Moulding shops use take-out robots to lift sprues and small parts from the open mould. The tool frames carry many small grippers side by side, so each must be light and slim. The customer needs a small two-jaw air gripper that holds warm, slightly oily plastic without marking it. Each gripper gets one air hose and no wiring, and must open by itself when the air is let off.

The maker is a small machining shop for robot tooling. It can spend about US$1,500 on permanent tools for this product, and one person assembles it with a hand press.

| Need | Target or limit |
|---|---|
| Work width | 1.5 to 25 mm |
| Payload | 0.2 kg at three times gravity |
| Room for work above the grip line | 18 mm |
| Air | 6 bar working, 8 bar at most; 6 × 4 mm hose |
| Stroke time | 0.1 s each way |
| Height, jaws in any position, with fitting | 85 mm at most |
| Width, jaws open | 48 mm at most |
| Thickness | 18 mm at most |
| Mass | 35 g at most |
| Mounting, frame type A | 10.5 mm hole in a bracket 2 to 10 mm thick, M10 × 1 nut on top |
| Mounting, frame type B | M5 bolt through the gripper, front to back |
| Work temperature | up to 100 °C |
| Life | 2 million picks |
| Volume | 2,000 a year |
| Selling price | about US$5 |

**Design reasoning**

**What the pads must hold**

1. **Grip force.** The payload pulls with 0.2 × 3 × 9.81 = 5.9 N. I assume a friction of 0.5 on slightly oily plastic, so two pads need 5.9 / (2 × 0.5) = 5.9 N each. This must hold at 6 bar, at the worst contact point and with the jaws nearly shut.

**Covering 1.5 to 25 mm with a small body**

2. **Swinging jaws.** Parallel slides would need about 12 mm of travel a side. Two 7.5 mm pistons staying inside their bore would then need a block about 39 mm long: 26 g solid at a 10 × 25 mm section, before any slides. With levers the block is 21.5 mm long, or 14.5 g solid. Two pins also cost less than two fitted slides.

3. **Pads parallel when open.** If they were parallel when shut, they would splay by about 25° on the widest work. Since tan 25° = 0.47, round work would then use up nearly all of the assumed friction just to stay in. I therefore offset the jaws outward, so that the pads stand parallel 27.6 mm apart and the tips close inward. A swing of 27° leaves 0.3 mm between the end ribs. The price is that thin flat work touches only those ribs, about 29 mm from the pivot.

**Getting air force to two levers**

4. **One cross bore with two opposed pistons.** A single piston along the shank would link the jaws and centre the work. To give each jaw the same force it would need a bore of 8 × √2 = 11.3 mm and a body over 13 mm thick, and its rod would run through the M5 bolt's hole. The cross bore fits a 10 mm body. The jaws' tails rise into its mouths and keep the pistons in, so it needs no end caps. The price target favours that.

5. **8 mm bore.** At 6 bar each piston gives 30 N. Nearly shut, its effective arm is 11.6 mm and the spring takes back 46 N mm, so the end rib gets (30.2 × 11.6 − 46) / 28.7 = 10.6 N, or about 8 N after friction (an estimate). A 6 mm bore would give only 5.3 N before friction. The 8 mm bore leaves 1 mm walls, where 8 bar causes 0.8 × 4 / 1 = 3.2 MPa.

6. **A seal beside an open slot.** The tails need slots that cut into the bore's floor. The web between them ends in a lip 8.0 mm from the middle. A relief and ramp at each throat keep the slot's edges off a seal going in and leave the bore whole to 7.6 mm; the seal's outer edge stops near 7.2 mm. A plain 6 × 1 mm O-ring is the cheapest seal that fits.

**Levers, pivots and opening**

7. **Jaw in 7075-T6.** The tail is thinnest, 1.38 mm, about 3 mm below the piston's push. The bending stress peaks just under that, where the tail is 1.42 mm thick: at 8 bar, 40.2 × 3.5 / (4.3 × 1.42² / 6) = 97 MPa. That is close to the fatigue strength of 6061 but well inside that of 7075. The lever sits centrally on its pad plate, so one jaw serves both sides.

8. **Pivots.** Each jaw turns directly on a 2.02 mm dowel with 0.05 mm of play. Work held only at the top rib loads it most: near the open position 40 N from the piston, 42 N from the work and 8 N from the spring, 90 N in all, and about 96 N on round work with the jaws nearly shut. Over 3.7 mm of eye that is 13 MPa, low enough to try greased aluminium on ground steel. Wear over 2 million picks isn't shown; if the test finds too much, the eyes need bushes.

9. **One spring between the heels.** Torsion springs on the pins have no room: a 4.3 mm lever fills a 4.5 mm slot. A single compression spring lies 4.2 mm below the pivots. It is 27 mm long free and 4.2 mm across, so it would buckle; a 4.4 mm hole through the web's foot guides it. It gives 7.8 N open and 10.6 N shut. Open, that pushes each piston home with 7.8 × 4.1 / 11.5 = 2.8 N, against an estimated seal drag of 1 to 2 N.

10. **Stops.** Open, a land on each tail rests on the web's slope. Shut and empty, each heel lies flat on the web's foot. No stop screws are needed.

**Frame and hose**

11. **Shank.** The M10 × 1 shank is 16 mm long: 10 mm of bracket and 4 mm of nut leave 2 mm. Air runs down its middle through a 1.6 mm drilling, just narrow enough not to open over the seal grooves. The hose fitting is 8.0 mm over its corners and passes through the nut's 8.9 mm thread core, so it can stay in place when the gripper is changed. The hose leaves straight upward.

12. **M5 hole.** A 5.5 mm hole crosses the web 14 mm below the top face, with 1.25 mm of metal between it and the bore.

13. **Pads.** Silicone stands 100 °C work with ease and is soft, but its grade has still to be chosen and tried for prints or film on warm plastic. Four moulded studs snap through each jaw plate, so worn pads change without glue or tools.

**How each piece is made**

A die-casting tool would exceed the tool budget, so the body and jaws are cut from bar.

- Body, 6061-T6: milled from flat bar, shank turned and threaded, cylinder reamed last, then hard anodised as a running surface.
- Jaws, 7075-T6: milled from square bar; outline, eye, tail face and spring seat in one set-up, so that they agree; anodised.
- Pads: compression moulded. This mould is the main permanent tool.
- Pistons, acetal: turned in one chucking.
- Spring: coiled music wire, ends closed and ground, phosphated and oiled.
- Bought: dowels, O-rings, lock nut, M5 barbed fitting, fibre washer.

**Assembly and service**

1. Snap the pads into the jaws. Fit the seals to the pistons.
2. Grease the bore and slide in one piston from each side, noses outward, with a thin sleeve over each throat.
3. Insert the first jaw and press in its pin.
4. Slide the greased spring through its guide onto that jaw's ridge.
5. Enter the second jaw so that its notch takes the spring's free end; press in its pin.
6. Fit the nut, washer and fitting. Test for leaks at 8 bar with a block between the pads.

To change a seal, press out that side's pin.

**Check against the brief**

The model that follows has no cure for the missed price, which holds up its release until the buyer has answered. So does the test of the seals' hold asked for below.

- Work width: met; 27.6 mm open, 0.3 mm shut.
- Payload: to be tested. About 8 N a pad against 5.9 N needed; more oil would use up the margin.
- Room above the grip line: met, about 20 mm.
- Air: one 6 × 4 mm hose, met. Bore wall and tail are sized for 8 bar; leakage to be tested.
- Opening by itself: to be tested; the spring gives 2.8 N at each piston against 1 to 2 N of seal drag.
- Stroke time: to be tested. A full stroke needs 2 × 50.3 × 5.25 mm³ × 7 = 3.7 cm³ of free air, but each metre of hose takes 12.6 cm³ × 6 = 75 cm³ more, which must also vent before the jaws open. The longest hose that allows 0.1 s has to be worked out. The gripper has no throttle, so for a large valve close by its instructions call for a one-way flow control on the air going in, set to shut the jaws in just under 0.1 s.
- Height: met; 73.7 mm open, 76.8 mm at most, because the jaws' outer corners dip 3.2 mm in closing.
- Width: met, 42 mm over the pad plates.
- Thickness: met, 16 mm over the nut.
- Mass: met, about 28 g from volumes: body 11, jaws with pads 10, nut and fitting 5, the rest 2.
- Both mountings: met. With the M5 bolt the lock nut comes off if the bracket runs up past the top face, because it stands at least 2 mm proud of the 10 mm body.
- Work temperature: met at the pads, as silicone stands about 200 °C. Not shown for the pistons: warmed by 80 °C, acetal outgrows the bore by about 0.055 mm, and the 0.08 mm of play must also take the bore's coat and swelling. How warm they get has to be worked out.
- Life: to be tested. The spring's shear stress runs from about 710 to 960 MPa each stroke, with little fatigue reserve. The acetal noses bear on a small spot and will bed in.
- Volume: bar work and one small mould suit 2,000 a year.
- Permanent tools: not shown to stay within US$1,500; the pad mould has to be quoted.
- Price: missed by my estimate, though not yet costed. Served by the capless bore, the common jaw, the bushless pivots and the bought small parts. These will hardly be enough: at an assumed US$30 an hour, US$5 buys 10 minutes, and I expect the body and two jaws alone to take longer to cut. The cutting times and the bought parts have to be costed, and the buyer then asked whether a higher price will do.

Two more points stay open. The jaws are not linked, so they don't centre the work, and a side load can shift 14 mm work by up to 6.8 mm before a jaw meets its stop; the buyer must say whether that will do. Loss of air drops the work, so the gripper's instructions require a non-return valve in the robot's air line, ahead of the control valve; how long the seals then hold the grip has to be tested. A torn hose, a valve without current or oilier work can still let it fall, so the instructions also forbid use unless the machine's guards keep people from under the robot's path.

design.py (build123d, millimetres) builds the pieces and their assembly, and ends with product, the parts list, where each made piece names the folder of its shop programs. Its other words: bodies: what moves as one, the first standing still; joins: how the copies of a body hold; joints: a tree, each at 0 in the pose drawn; stops: copies that meet at the end of a range; followers: pushed along until they touch; springs: their two ends; order: each copy with the way it comes from, and how far; show: about six seconds of the product at work; stands: false if it is held, hung or bolted down; mounted: what a wall, door or bench holds; part_of: the larger machine; carries: the load of its use; yearly: how many are made in a year; spec: the ratings, loads, sizes and flows of such a product; drives: what moves each axis; tools: tool points with their payload; tolerances: datums, sizes and fits that matter, by piece.

FILE: design.py
"""Miniature single-acting angular air gripper with wide silicone-faced jaws.

Air enters through the shank and drives two opposed pistons out along one cross bore. Each presses on
a jaw's tail, so the pads swing in until their end ribs all but meet. One spring, guided in the body, lies between
the heels and opens the jaws when the air is let off. The jaws are not linked: they settle on the work where it stands.
"""
from math import cos, pi, radians, sin, sqrt, tan

from build123d import *


# Body; depths are measured down from its top face
BODY_W, BODY_T, BODY_H = 21.5, 10, 25
BODY_CORNER_R, BODY_EDGE, TOP_CORNER = 5, 0.3, 0.4
NECK_LAND_W = 7  # the top chamfers stop short of the shank
SHANK_D, SHANK_PITCH, SHANK_L = 10, 1, 16  # M10 x 1 (ISO 261) for the tool frame's bracket
SHANK_CHAMFER = 0.8
SHANK_NECK = 1.5
PORT_D, PORT_PITCH, PORT_DEPTH = 5, 0.8, 7  # M5 air port (ISO 261)
PORT_MOUTH_D, PORT_DRILL_D, PORT_DRILL_DEPTH, DRILL_POINT = 5.4, 4.2, 9.5, 140
AIRWAY_D = 1.6  # opens between the two seal grooves
BORE_D, BORE_DEPTH = 8, 6  # reamed H7 right through, then hard anodised
BORE_MOUTH_D, BORE_MOUTH_ANGLE = 8.4, 60  # lead-in for the seals
THROAT_D, THROAT_DROP, THROAT_L = 7, 0.8, 2.6  # relief and ramp that keep the slot's edges off an entering seal
CROSS_HOLE_D, CROSS_HOLE_DEPTH = 5.5, 14  # clears an M5 mounting bolt (ISO 273)
PIVOT_X, PIVOT_DEPTH = 7, 17.5
PIN_D, PIN_L, PIN_CHAMFER = 2.02, 10, 0.15  # ground dowel, 0.02 oversize for the press fit
PIN_SEAT_D, PIN_MOUTH_D = 2, 2.3  # reamed H7
SLOT_W = 4.5
LIP_X, LIP_DEPTH, LIP_LEAN, LIP_R = 7.9, 10.5, 12, 1  # the web's lip carries the bore past the seal's travel
WEB_LEAN, WEB_WAIST_R = 30, 17  # web between the slots: its slope stops a jaw open, its foot shut
GUIDE_D = 4.4  # hole through the web's foot that keeps the spring straight and captive
GUIDE_LEAD, GUIDE_LEAD_D = 0.3, 4  # lead-ins above and below its mouths; the cheeks lead at the sides

# Jaw; x outward and z up from its pivot
SWING = 27  # leaves 0.3 between the pads' end ribs
LEVER_T, JAW_EDGE = 4.3, 0.1
EYE_D, EYE_MOUTH_D = 2.07, 2.7  # reamed to run on the pin
JAW_OUT, JAW_REACH = 14, 29.2
PLATE_L, PLATE_W, PLATE_T = 20.7, 15, 3.5
SHOULDER_DROP, SHOULDER_R, ARM_SLOPE, ARM_ROOT_R = 5.4, 2, 10, 3
ARM_DROP, ARM_CORNER_R = 8.2, 0.3
BACK_X, KNEE_Z, KNEE_R, TAIL_LEAN, TAIL_TOP = 3.6, 3, 5, 11, 12.6
TAIL_FACE_FOOT, TAIL_NECK_Z = 9.7, 7.9
STOP_LAND_Z, FLANK_LEAN = 5.5, 21  # below the land the flank stands clear of the web
HEEL_X, HEEL_LEAN, HEEL_R = 0.5, 20, 0.8
RELIEF_R, TIP_R = 1.6, 0.5
SPRING_DROP, NOTCH_W, NOTCH_R = 4.2, 4.5, 0.8  # the notch between hub and heel takes the spring's end
RIDGE_DROP, RIDGE_R, RIDGE_FLANK = 4.1, 0.5, 35  # the spring's seat, which rocks on its end and so doesn't bend it
RECESS_D = 5.2
RECESS_DEPTH, STUD_HOLE_D, STUD_MOUTH_D = 1.8, 3, 3.6

# Pad
PAD_L, PAD_W, PAD_T = 20, 15, 3.7
RIBS, RIB_PITCH, RIB_R, RIB_ROOT_R = 13, 1.5, 1, 0.6
STUD_PITCH_L, STUD_PITCH_W = 9.4, 7.2
STUD_TIP_D, STUD_TIP_R = 3.3, 0.3
STUD_BARB_D = 3.8

# Piston and seal; lengths from the inner end
PISTON_D, PISTON_L, PISTON_EDGE = 7.92, 7.5, 0.15  # play for the bore's coat and the acetal's swell
BOSS_D, BOSS_H = 3, 0.2  # keeps the inlet open at rest
FLANGE_T, GROOVE_W, GROOVE_D = 0.6, 1.2, 6.35  # root h8; 15% squeeze keeps the ring on the coated bore under side load
NOSE_R, NOSE_H = 5.5, 1.3
SEAL_BORE, SEAL_CORD = 6, 1  # soft NBR of 50 Shore A, cord within 0.05; greased, it drags about 1 N

# Return spring of music wire, ends closed and ground
SPRING_D, SPRING_WIRE, SPRING_COILS = 4.2, 0.5, 18
SPRING_FREE, SPRING_FITTED = 27, 15.8  # 7.8 N open, 10.6 N shut; each piston is pushed home with 2.6 to 3.4 N

# Lock nut, hose fitting and its washer
NUT_AF, NUT_T, NUT_LIFT, NUT_TURN = 14, 4, 6.9, 40  # backed off; in use it clamps a bracket of 2 to 10 against the top face
HEX_AF, HEX_H, HEX_TURN, HEX_CHAMFER_ANGLE = 7, 2.6, 14, 30
HEX_CORNER_SHARE = 0.99  # the corners of drawn hexagon bar are narrow lands
STEM_D, STEM_L = 4.3, 1.9
BARB_D, BARB_L, BARB_LAND, BARB_TIP_D = 5.2, 3, 0.4, 3.7  # for 6 x 4 hose
FITTING_THREAD_L, FITTING_BORE, FITTING_CHAMFER = 6, 2.5, 0.5
WASHER_D, WASHER_SEATED_T = 8, 0.45  # hard red fibre, which bears the fitting's 1 N m
WASHER_BORE, WASHER_T = 5.1, 0.5  # as sold; it beds in by a tenth

# Ratings at 6 bar, after spring and friction: 30 N a piston give each pad's middle 15 N open and 12 N shut.
# Flat work meets the end rib, where the same torque gives 10 N open and 8 N shut.
MOST_BAR = 8
WORKING_BAR, STROKE_SECONDS = 6, 0.1

# Sizes that follow from the others
TOP_Z = JAW_REACH + PIVOT_DEPTH
BORE_Z = TOP_Z - BORE_DEPTH
SHANK_TOP_Z = TOP_Z + SHANK_L
FITTING_H = HEX_H + STEM_L + 2 * BARB_L
HEIGHT = SHANK_TOP_Z + WASHER_SEATED_T + FITTING_H
SPRING_Z = JAW_REACH - SPRING_DROP
GUIDE_DEPTH = PIVOT_DEPTH + SPRING_DROP
FOOT_LEAN = SWING - HEEL_LEAN
TAIL_ARM = PIVOT_DEPTH - BORE_DEPTH
TAIL_FACE_X = PISTON_L - PIVOT_X
RIDGE_X = SPRING_FITTED / 2 - PIVOT_X + RIDGE_R
SEAT_X, SEAT_Z = JAW_OUT - PLATE_T, PAD_L / 2 - JAW_REACH  # middle of the pad's seat on the jaw
GRIP_X = PIVOT_X + SEAT_X - PAD_T
GROOVE_Z = BOSS_H + FLANGE_T
SEAL_X = GROOVE_Z + GROOVE_W / 2
NOSE_BASE_R = sqrt(NOSE_H * (2 * NOSE_R - NOSE_H))
STROKE = TAIL_ARM * tan(radians(SWING)) - (NOSE_R - TAIL_FACE_X) * (1 / cos(radians(SWING)) - 1)
NEWTONS_PER_BAR = pi * BORE_D**2 / 40

UP = (Align.CENTER, Align.CENTER, Align.MIN)
DOWN = (Align.CENTER, Align.CENTER, Align.MAX)


def slope(degrees):
    return tan(radians(degrees))


def crossing(a, lean_a, b, lean_b):
    """Where two lines meet; each runs through a point and leans outward from upright by its angle."""
    rise = (b.X - a.X + (a.Y - b.Y) * slope(lean_b)) / (slope(lean_a) - slope(lean_b))
    return a.X + rise * slope(lean_a), a.Y + rise


def rounded_outline(corners):
    """A face through corners (x, y, radius)."""
    with BuildSketch() as outline:
        Polygon(*[(x, y) for x, y, _ in corners], align=None)
        for x, y, radius in corners:
            if radius:
                fillet(outline.vertices().sort_by_distance((x, y))[0], radius)
    return outline.sketch


def body_corners():
    x = BODY_W / 2
    left = [(TOP_CORNER - x, 0, 0), (-x, -TOP_CORNER, 0), (-x, -BODY_H, BODY_CORNER_R)]
    return left + [(-x, z, r) for x, z, r in reversed(left)]


def web_foot(depth):
    """The point at a depth on the side of the web's foot, which lies along the shut jaw's heel."""
    heel = Vector(PIVOT_X, -PIVOT_DEPTH) + Vector(HEEL_X, -ARM_DROP).rotate(Axis.Z, -SWING)
    return heel.X - (depth + heel.Y) * slope(FOOT_LEAN), -depth


def web_corners(up_to, down_to):
    """The web between the two jaw slots, from one depth to another: lip, slope, waist and foot."""
    waist = crossing(Vector(LIP_X, -LIP_DEPTH), WEB_LEAN, Vector(web_foot(down_to)), FOOT_LEAN)
    right = [(LIP_X + (LIP_DEPTH - up_to) * slope(LIP_LEAN), -up_to, 0), (LIP_X, -LIP_DEPTH, LIP_R),
             (*waist, WEB_WAIST_R), (*web_foot(down_to), 0)]
    return right + [(-x, z, r) for x, z, r in reversed(right)]


def guide_leads():
    """The centres (x, z) of the two countersinks at the spring guide's right mouth."""
    edge = GUIDE_D / 2 + GUIDE_LEAD
    return [(web_foot(GUIDE_DEPTH - way * edge)[0], way * (edge - GUIDE_LEAD_D / 2) - GUIDE_DEPTH) for way in (1, -1)]


def jaw_corners():
    """The jaw's side outline. Open, a land on its tail lies on the web's slope; shut, its heel lies on the web's foot."""
    lip_x, lip_z = LIP_X - PIVOT_X, PIVOT_DEPTH - LIP_DEPTH
    hub_r = SPRING_DROP - NOTCH_W / 2
    # The ridge faces the spring squarely at half swing; the notch's floor lies along the spring when shut
    upper_lean, lower_lean = RIDGE_FLANK - SWING / 2, -RIDGE_FLANK - SWING / 2
    upper, lower = (Vector(RIDGE_X, -RIDGE_DROP) - Vector(RIDGE_R, 0).rotate(Axis.Z, -lean) for lean in (upper_lean, lower_lean))
    floor, floor_lean = Vector(0, -SPRING_DROP - NOTCH_W / 2).rotate(Axis.Z, SWING), 90 - SWING
    return [
        (SEAT_X, -JAW_REACH, 0),
        (JAW_OUT, -JAW_REACH, 0),
        (JAW_OUT, -SHOULDER_DROP, SHOULDER_R),
        (BACK_X, (JAW_OUT - BACK_X) * slope(ARM_SLOPE) - SHOULDER_DROP, ARM_ROOT_R),
        (BACK_X, KNEE_Z, KNEE_R),
        (BACK_X - (TAIL_TOP - KNEE_Z) * slope(TAIL_LEAN), TAIL_TOP, TIP_R),
        (TAIL_FACE_X, TAIL_TOP, TIP_R),
        (TAIL_FACE_X, TAIL_FACE_FOOT, TIP_R),
        (lip_x + (TAIL_NECK_Z - lip_z) * slope(WEB_LEAN), TAIL_NECK_Z, RELIEF_R),
        (lip_x + (STOP_LAND_Z - lip_z) * slope(WEB_LEAN), STOP_LAND_Z, 0),
        (-hub_r * slope(45 + FLANK_LEAN / 2), -hub_r, hub_r),
        (upper.X - (hub_r + upper.Y) * slope(upper_lean), -hub_r, NOTCH_R),
        (*crossing(upper, upper_lean, lower, lower_lean), RIDGE_R),
        (*crossing(lower, lower_lean, floor, floor_lean), NOTCH_R),
        (*crossing(floor, floor_lean, Vector(HEEL_X, -ARM_DROP), -HEEL_LEAN), 0),
        (HEEL_X, -ARM_DROP, HEEL_R),
        (SEAT_X, -ARM_DROP, ARM_CORNER_R),
    ]


def hexagon(across_flats, height):
    """A hexagon on z = 0 with its corners turned off at both ends."""
    flat, corner = across_flats / 2 - 0.1, across_flats / sqrt(3) * HEX_CORNER_SHARE
    drop = (corner - flat) * slope(HEX_CHAMFER_ANGLE)
    with BuildPart() as blank:
        with BuildSketch():
            RegularPolygon(across_flats / 2, 6, major_radius=False)
        extrude(amount=height)
        with BuildSketch(Plane.XZ):
            Polygon((0, 0), (flat, 0), (corner, drop), (corner, height - drop), (flat, height), (0, height), align=None)
        revolve(axis=Axis.Z, mode=Mode.INTERSECT)
    return blank.part


def side_edges(builder):
    """The edges of a part's front and back faces."""
    faces = builder.faces().sort_by(Axis.Y)
    return faces[0].edges() + faces[-1].edges()


def make_body():
    """Cylinder block with its shank. Origin: the middle of the top face."""
    block = rounded_outline(body_corners())
    web = rounded_outline(web_corners(BORE_DEPTH, BODY_H + BORE_DEPTH))
    with BuildSketch(Plane.XZ) as slots:
        with Locations((0, -BORE_DEPTH)):
            Rectangle(2 * BODY_W, BODY_H, align=(Align.CENTER, Align.MAX))
        add(web, mode=Mode.SUBTRACT)
    with BuildPart() as throat:
        Cylinder(THROAT_D / 2, THROAT_L, align=UP)
        with Locations((0, 0, THROAT_L)):
            Cone(THROAT_D / 2, THROAT_D / 2 - THROAT_DROP, THROAT_DROP / slope(BORE_MOUTH_ANGLE / 2), align=UP)
    with BuildPart() as lead_in:
        Cone(0, GUIDE_LEAD_D / 2, GUIDE_LEAD_D / 2, align=DOWN)
        Cylinder(GUIDE_LEAD_D / 2, GUIDE_LEAD_D, align=UP)
    with BuildPart() as body:
        extrude(Plane.XZ * block, amount=BODY_T / 2, both=True)
        chamfer(side_edges(body), BODY_EDGE)
        Box(NECK_LAND_W, BODY_T, BODY_EDGE, align=DOWN)
        # Shank
        Cylinder(SHANK_D / 2, SHANK_L, align=UP)
        chamfer(body.edges().sort_by(Axis.Z)[-1], SHANK_CHAMFER)
        # Cylinder bore, relieved at each slot's throat
        for side in (1, -1):
            with Locations(Plane((side * BODY_W / 2, 0, -BORE_DEPTH), z_dir=(side, 0, 0))):
                CounterSinkHole(BORE_D / 2, BORE_MOUTH_D / 2, counter_sink_angle=BORE_MOUTH_ANGLE)
            with Locations(Plane((side * BODY_W / 2, 0, -BORE_DEPTH - THROAT_DROP), (0, 0, 1), (-side, 0, 0))):
                add(throat.part, mode=Mode.SUBTRACT)
        # Air port and airway
        with Locations((0, 0, SHANK_L)):
            CounterSinkHole(PORT_D / 2, PORT_MOUTH_D / 2, PORT_DEPTH, 90)
            Hole(PORT_DRILL_D / 2, PORT_DRILL_DEPTH)
        with Locations((0, 0, SHANK_L - PORT_DRILL_DEPTH)):
            CounterSinkHole(AIRWAY_D / 2, PORT_DRILL_D / 2, SHANK_L - PORT_DRILL_DEPTH + BORE_DEPTH, DRILL_POINT)
        # Cross hole and pin seats
        for side in (1, -1):
            with Locations(Plane((0, side * BODY_T / 2, -CROSS_HOLE_DEPTH), (1, 0, 0), (0, side, 0))):
                CounterSinkHole(CROSS_HOLE_D / 2, CROSS_HOLE_D / 2 + BODY_EDGE, counter_sink_angle=90)
            with Locations(Plane((0, side * BODY_T / 2, -PIVOT_DEPTH), (1, 0, 0), (0, side, 0))):
                with Locations((PIVOT_X, 0), (-PIVOT_X, 0)):
                    CounterSinkHole(PIN_SEAT_D / 2, PIN_MOUTH_D / 2, counter_sink_angle=90)
        # Jaw slots
        extrude(slots.sketch, amount=SLOT_W / 2, both=True, mode=Mode.SUBTRACT)
        # Spring guide
        with Locations(Plane((0, 0, -GUIDE_DEPTH), z_dir=(1, 0, 0))):
            Hole(GUIDE_D / 2)
        with Locations(*[Plane((side * x, 0, z), z_dir=(side, 0, 0)) for side in (1, -1) for x, z in guide_leads()]):
            add(lead_in.part, mode=Mode.SUBTRACT)
    return body.part


def make_jaw():
    """Tail, hub, offset arm and pad plate in one. Origin: the pivot."""
    lever = rounded_outline(jaw_corners())
    with BuildPart() as jaw:
        extrude(Plane.XZ * lever, amount=LEVER_T / 2, both=True)
        chamfer(side_edges(jaw), JAW_EDGE)
        # Pad plate
        with Locations((JAW_OUT - PLATE_T / 2, 0, -JAW_REACH)):
            Box(PLATE_T, PLATE_W, PLATE_L, align=UP)
        chamfer(side_edges(jaw), JAW_EDGE)
        # Stud holes: recessed outside, with a lead-in on the pad's side
        with Locations(Plane((JAW_OUT, 0, SEAT_Z), (0, 1, 0), (1, 0, 0))):
            with GridLocations(STUD_PITCH_W, STUD_PITCH_L, 2, 2):
                Hole(RECESS_D / 2, RECESS_DEPTH)
        with Locations(Plane((SEAT_X, 0, SEAT_Z), (0, 1, 0), (-1, 0, 0))):
            with GridLocations(STUD_PITCH_W, STUD_PITCH_L, 2, 2):
                CounterSinkHole(STUD_HOLE_D / 2, STUD_MOUTH_D / 2, counter_sink_angle=90)
        # Eye
        for side in (1, -1):
            with Locations(Plane((0, side * LEVER_T / 2, 0), (1, 0, 0), (0, side, 0))):
                CounterSinkHole(EYE_D / 2, EYE_MOUTH_D / 2, counter_sink_angle=90)
    return jaw.part


def make_pad():
    """Ribbed pad with four snap studs. Origin: the middle of its back; the studs point along +x."""
    neck_l = PLATE_T - RECESS_DEPTH
    with BuildPart() as stud:
        Cylinder(STUD_HOLE_D / 2, neck_l, align=UP)
        with Locations((0, 0, neck_l)):
            Cone(STUD_BARB_D / 2, STUD_TIP_D / 2, RECESS_DEPTH, align=UP)
        fillet(stud.edges().sort_by(Axis.Z)[-1], STUD_TIP_R)
    with BuildPart() as pad:
        with BuildSketch(Plane.XZ) as section:
            Rectangle(PAD_T - RIB_R, PAD_L, align=(Align.MAX, Align.CENTER))
            with Locations((RIB_R - PAD_T, 0)):
                with GridLocations(0, RIB_PITCH, 1, RIBS):
                    Circle(RIB_R)
            fillet(section.vertices().group_by(Axis.X)[0], RIB_ROOT_R)
        extrude(amount=PAD_W / 2, both=True)
        with Locations(Plane.YZ):
            with GridLocations(STUD_PITCH_W, STUD_PITCH_L, 2, 2):
                add(stud.part)
    return pad.part


def make_piston():
    """Piston with seal groove and domed nose, along z from its inner end."""
    crown_z = PISTON_L - NOSE_H
    with BuildPart() as piston:
        with Locations((0, 0, BOSS_H)):
            Cylinder(PISTON_D / 2, crown_z - BOSS_H, align=UP)
        chamfer(piston.edges().filter_by(GeomType.CIRCLE), PISTON_EDGE)
        Cylinder(BOSS_D / 2, BOSS_H, align=UP)
        # Seal groove
        with BuildSketch(Plane.XY.offset(GROOVE_Z)):
            Circle(PISTON_D)
            Circle(GROOVE_D / 2, mode=Mode.SUBTRACT)
        extrude(amount=GROOVE_W, mode=Mode.SUBTRACT)
        # Nose
        with BuildSketch(Plane.XZ):
            with BuildLine():
                Polyline((0, PISTON_L), (0, crown_z), (NOSE_BASE_R, crown_z))
                RadiusArc((0, PISTON_L), (NOSE_BASE_R, crown_z), NOSE_R)
            make_face()
        revolve(axis=Axis.Z)
    return piston.part


def make_piston_seal():
    with BuildPart() as seal:
        Torus((SEAL_BORE + SEAL_CORD) / 2, SEAL_CORD / 2)
    return seal.part


def make_return_spring():
    with BuildPart() as spring:
        with BuildSketch():
            Circle(SPRING_D / 2)
            Circle(SPRING_D / 2 - SPRING_WIRE, mode=Mode.SUBTRACT)
        extrude(amount=SPRING_FITTED)
    return spring.part


def make_pivot_pin():
    with BuildPart() as pin:
        Cylinder(PIN_D / 2, PIN_L, align=UP)
        chamfer(pin.edges().filter_by(GeomType.CIRCLE), PIN_CHAMFER)
    return pin.part


def make_lock_nut():
    blank = hexagon(NUT_AF, NUT_T)
    with BuildPart() as nut:
        add(blank)
        Hole(SHANK_D / 2)
    return nut.part


def make_hose_fitting():
    """M5 nipple with two barbs. Origin: the face under the hexagon."""
    blank = hexagon(HEX_AF, HEX_H)
    with BuildPart() as fitting:
        add(blank)
        Cylinder(PORT_D / 2, FITTING_THREAD_L, align=DOWN)
        chamfer(fitting.edges().sort_by(Axis.Z)[0], FITTING_CHAMFER)
        Cylinder(STEM_D / 2, HEX_H + STEM_L, align=UP)
        for k, end_d in enumerate((STEM_D, BARB_TIP_D)):
            with BuildSketch(Plane.XZ):
                with Locations((0, HEX_H + STEM_L + k * BARB_L)):
                    Polygon((0, 0), (BARB_D / 2, 0), (BARB_D / 2, BARB_LAND), (end_d / 2, BARB_L), (0, BARB_L), align=None)
            revolve(axis=Axis.Z)
        Hole(FITTING_BORE / 2)
    return fitting.part


def make_sealing_washer():
    with BuildPart() as washer:
        Cylinder(WASHER_D / 2, WASHER_T, align=UP)
        Hole(WASHER_BORE / 2)
    return washer.part


if __name__ == "__main__":
    jaw, pad, piston, seal, pin = make_jaw(), make_pad(), make_piston(), make_piston_seal(), make_pivot_pin()
    assembly = Compound(children=[
        Location((0, 0, TOP_Z)) * make_body(),  # Body-1
        Location((PIVOT_X, 0, JAW_REACH)) * jaw,  # Jaw-1
        Location((-PIVOT_X, 0, JAW_REACH), (0, 0, 180)) * jaw,  # Jaw-2
        Location((PIVOT_X + SEAT_X, 0, PAD_L / 2)) * pad,  # Pad-1
        Location((-PIVOT_X - SEAT_X, 0, PAD_L / 2), (0, 0, 180)) * pad,  # Pad-2
        Location((PIVOT_X, PIN_L / 2, JAW_REACH), (90, 0, 0)) * pin,  # Pivot pin-1
        Location((-PIVOT_X, PIN_L / 2, JAW_REACH), (90, 0, 0)) * pin,  # Pivot pin-2
        Location((0, 0, BORE_Z), (0, 90, 0)) * piston,  # Piston-1
        Location((0, 0, BORE_Z), (0, -90, 0)) * piston,  # Piston-2
        Location((SEAL_X, 0, BORE_Z), (0, 90, 0)) * seal,  # Piston seal-1
        Location((-SEAL_X, 0, BORE_Z), (0, -90, 0)) * seal,  # Piston seal-2
        Location((-SPRING_FITTED / 2, 0, SPRING_Z), (0, 90, 0)) * make_return_spring(),  # Return spring-1
        Location((0, 0, TOP_Z + NUT_LIFT), (0, 0, NUT_TURN)) * make_lock_nut(),  # Lock nut-1
        Location((0, 0, SHANK_TOP_Z)) * make_sealing_washer(),  # Sealing washer-1
        Location((0, 0, SHANK_TOP_Z + WASHER_SEATED_T), (0, 0, HEX_TURN)) * make_hose_fitting(),  # Hose fitting-1
    ])

SIDES = [("right", 1, 1), ("left", 2, -1)]  # name, number of its copies, way along x

product = {
    "name": "Mini-ERG 25 pneumatic gripper",
    "yearly": 2000,
    "pieces": {
        "Body": {"folder": "body", "material": "aluminium 6061-T6", "finish": "#74747a anodised aluminium"},
        "Jaw": {"folder": "jaw", "material": "aluminium 7075-T6", "finish": "#808083 anodised aluminium"},
        "Pad": {"folder": "pad", "material": "silicone", "finish": "#3563d2 rubber"},
        "Piston": {"folder": "piston", "material": "acetal (POM)", "finish": "black plastic"},
        "Return spring": {"folder": "return_spring", "material": "spring steel", "finish": "blackened steel"},
        "Pivot pin": {
            "bought": f"hardened and ground oversize dowel pin {PIN_D} x {PIN_L}", "material": "stainless steel 420",
            "finish": "stainless steel", "grams": 0.25},
        "Piston seal": {"bought": f"ORING {SEAL_BORE}x{SEAL_CORD}", "material": "rubber NBR"},  # 50 Shore A
        "Lock nut": {
            "bought": "thin hexagon lock nut M10 x 1, 14 across flats", "material": "steel", "finish": "nickel", "grams": 2.8,
            "threads": [{"male": False, "d": SHANK_D, "pitch": SHANK_PITCH, "from": [0, 0, 0], "to": [0, 0, NUT_T]}]},
        "Hose fitting": {
            "bought": "barbed fitting M5 for 6 x 4 hose", "material": "brass", "finish": "nickel", "grams": 2.3,
            "threads": [{"male": True, "d": PORT_D, "pitch": PORT_PITCH, "from": [0, 0, 0], "to": [0, 0, -FITTING_THREAD_L]}]},
        "Sealing washer": {
            "bought": "vulcanised fibre sealing washer M5", "material": "vulcanised fibre", "finish": "#a8625c plastic", "grams": 0.03},
    },
    "bodies": {
        "frame": ["Body-1", "Pivot pin-1", "Pivot pin-2", "Lock nut-1", "Sealing washer-1", "Hose fitting-1"],
        **{f"{side} jaw": [f"Jaw-{n}", f"Pad-{n}"] for side, n, _ in SIDES},
        **{f"{side} piston": [f"Piston-{n}", f"Piston seal-{n}"] for side, n, _ in SIDES},
    },
    "joins": [
        *[[f"Pivot pin-{n}", "Body-1", "press"] for _, n, _ in SIDES],
        *[[f"Pad-{n}", f"Jaw-{n}", "snap"] for _, n, _ in SIDES],
    ],
    "joints": [
        *[{"name": f"{side} piston", "type": "slide", "on": "frame", "moves": f"{side} piston",
           "at": [way * SEAL_X, 0, BORE_Z], "axis": [way, 0, 0], "range": [0, STROKE]} for side, _, way in SIDES],
        *[{"name": f"{side} jaw", "type": "hinge", "on": "frame", "moves": f"{side} jaw",
           "at": [way * PIVOT_X, 0, JAW_REACH], "axis": [0, way, 0], "range": [0, SWING]} for side, _, way in SIDES],
    ],
    "followers": [{"joint": f"{side} jaw", "between": [f"Jaw-{n}", f"Piston-{n}"], "toward": -1} for side, n, _ in SIDES],
    "stops": [
        *[{"joint": f"{side} jaw", "at": at, "between": [f"Jaw-{n}", "Body-1"]} for side, n, _ in SIDES for at in (0, SWING)],
        *[{"joint": f"{side} piston", "at": 0, "between": [f"Piston-{n}", f"Piston-{3 - n}"]} for side, n, _ in SIDES],
    ],
    "springs": [{"copy": "Return spring-1", "from": ["left jaw", [-SPRING_FITTED / 2, 0, SPRING_Z]],
                 "to": ["right jaw", [SPRING_FITTED / 2, 0, SPRING_Z]]}],
    # Supply: one air line from a 3/2 valve on the host robot. The gripper has no electric part.
    "drives": [{"joint": f"{side} piston", "by": ["Body-1", f"Piston-{n}"], "rated": round(WORKING_BAR * NEWTONS_PER_BAR),
                "peak": round(MOST_BAR * NEWTONS_PER_BAR), "speed": round(STROKE / STROKE_SECONDS), "brake": False}
               for side, n, _ in SIDES],
    "tools": [{"on": f"Pad-{n}", "at": [way * GRIP_X, 0, RIB_R], "payload_kg": 0.1} for _, n, way in SIDES],  # the end ribs; 0.2 kg a pair
    "order": [
        {"put": ["Body-1"]},
        # The seals are greased; a thin sleeve takes each over the relieved throat and its ramp
        {"group": "right piston", "steps": [{"put": ["Piston-1"]}, {"put": ["Piston seal-1"], "from": [-1, 0, 0], "travel": 5}]},
        {"put": ["@right piston"], "from": [1, 0, 0], "travel": 15},
        {"group": "left piston", "steps": [{"put": ["Piston-2"]}, {"put": ["Piston seal-2"], "from": [1, 0, 0], "travel": 5}]},
        {"put": ["@left piston"], "from": [-1, 0, 0], "travel": 15},
        {"group": "right jaw", "steps": [{"put": ["Jaw-1"]}, {"put": ["Pad-1"], "from": [-1, 0, 0], "travel": 20}]},
        {"put": ["@right jaw"], "from": [1, 0, 0], "travel": 15},
        {"put": ["Pivot pin-1"], "from": [0, -1, 0], "travel": 15},
        # The guide holds the greased spring in line, and the second jaw's notch takes its end as the jaw enters the slot
        {"put": ["Return spring-1"], "from": [-1, 0, 0], "travel": 22},
        {"group": "left jaw", "steps": [{"put": ["Jaw-2"]}, {"put": ["Pad-2"], "from": [1, 0, 0], "travel": 20}]},
        {"put": ["@left jaw"], "from": [-1, 0, 0], "travel": 15},
        {"put": ["Pivot pin-2"], "from": [0, -1, 0], "travel": 15},
        {"put": ["Lock nut-1"], "from": [0, 0, 1], "travel": 15},
        {"put": ["Sealing washer-1"], "from": [0, 0, 1], "travel": 8},
        {"put": ["Hose fitting-1"], "from": [0, 0, 1], "travel": 10},
    ],
    "show": [{"move": {"right piston": share * STROKE, "left piston": share * STROKE}, "seconds": seconds}
             for share, seconds in [(1, 1.2), (1, 1), (0, 1.2), (0.43, 0.8), (0.43, 1), (0, 0.8)]],
    "carries": [{"on": ["Pad-1", "Pad-2"], "newtons": 6}],  # 0.2 kg at three times gravity
    "stands": False,
    "mounted": ["Body-1"],
    "part_of": "take-out robot of an injection moulding machine",
    "tolerances": {"Piston": {"features": [{"at": [GROOVE_D / 2, 0, SEAL_X], "size": "h8"}]}},  # the seal groove's root
    "spec": {
        "size": [2 * (PIVOT_X + JAW_OUT), round(NUT_AF / cos(radians(30))), HEIGHT],
        "grams": 28,
        "mates": [["Body-1", "M10x1"]],
        "work": [{"drive": f"{side} piston", "by": "fluid", "out": f"{side} jaw", "travel": SWING,
                  "newtons": 12 * -SEAT_Z, "rated": round(WORKING_BAR * NEWTONS_PER_BAR)} for side, _, _ in SIDES],  # 12 N a pad
        "loads": [{"in": "Body-1", "bar": MOST_BAR},
                  *[{"joint": f"{side} piston", "newtons": round(MOST_BAR * NEWTONS_PER_BAR)} for side, _, _ in SIDES]],
        # "out" is the closed room between the pistons; the air leaves by the way it came
        "flows": [{"of": "air", "bar": MOST_BAR, "in": [0, 0, HEIGHT - 1], "out": [0, 0, BORE_Z + (BORE_D + BOSS_D) / 4]}],
    },
}
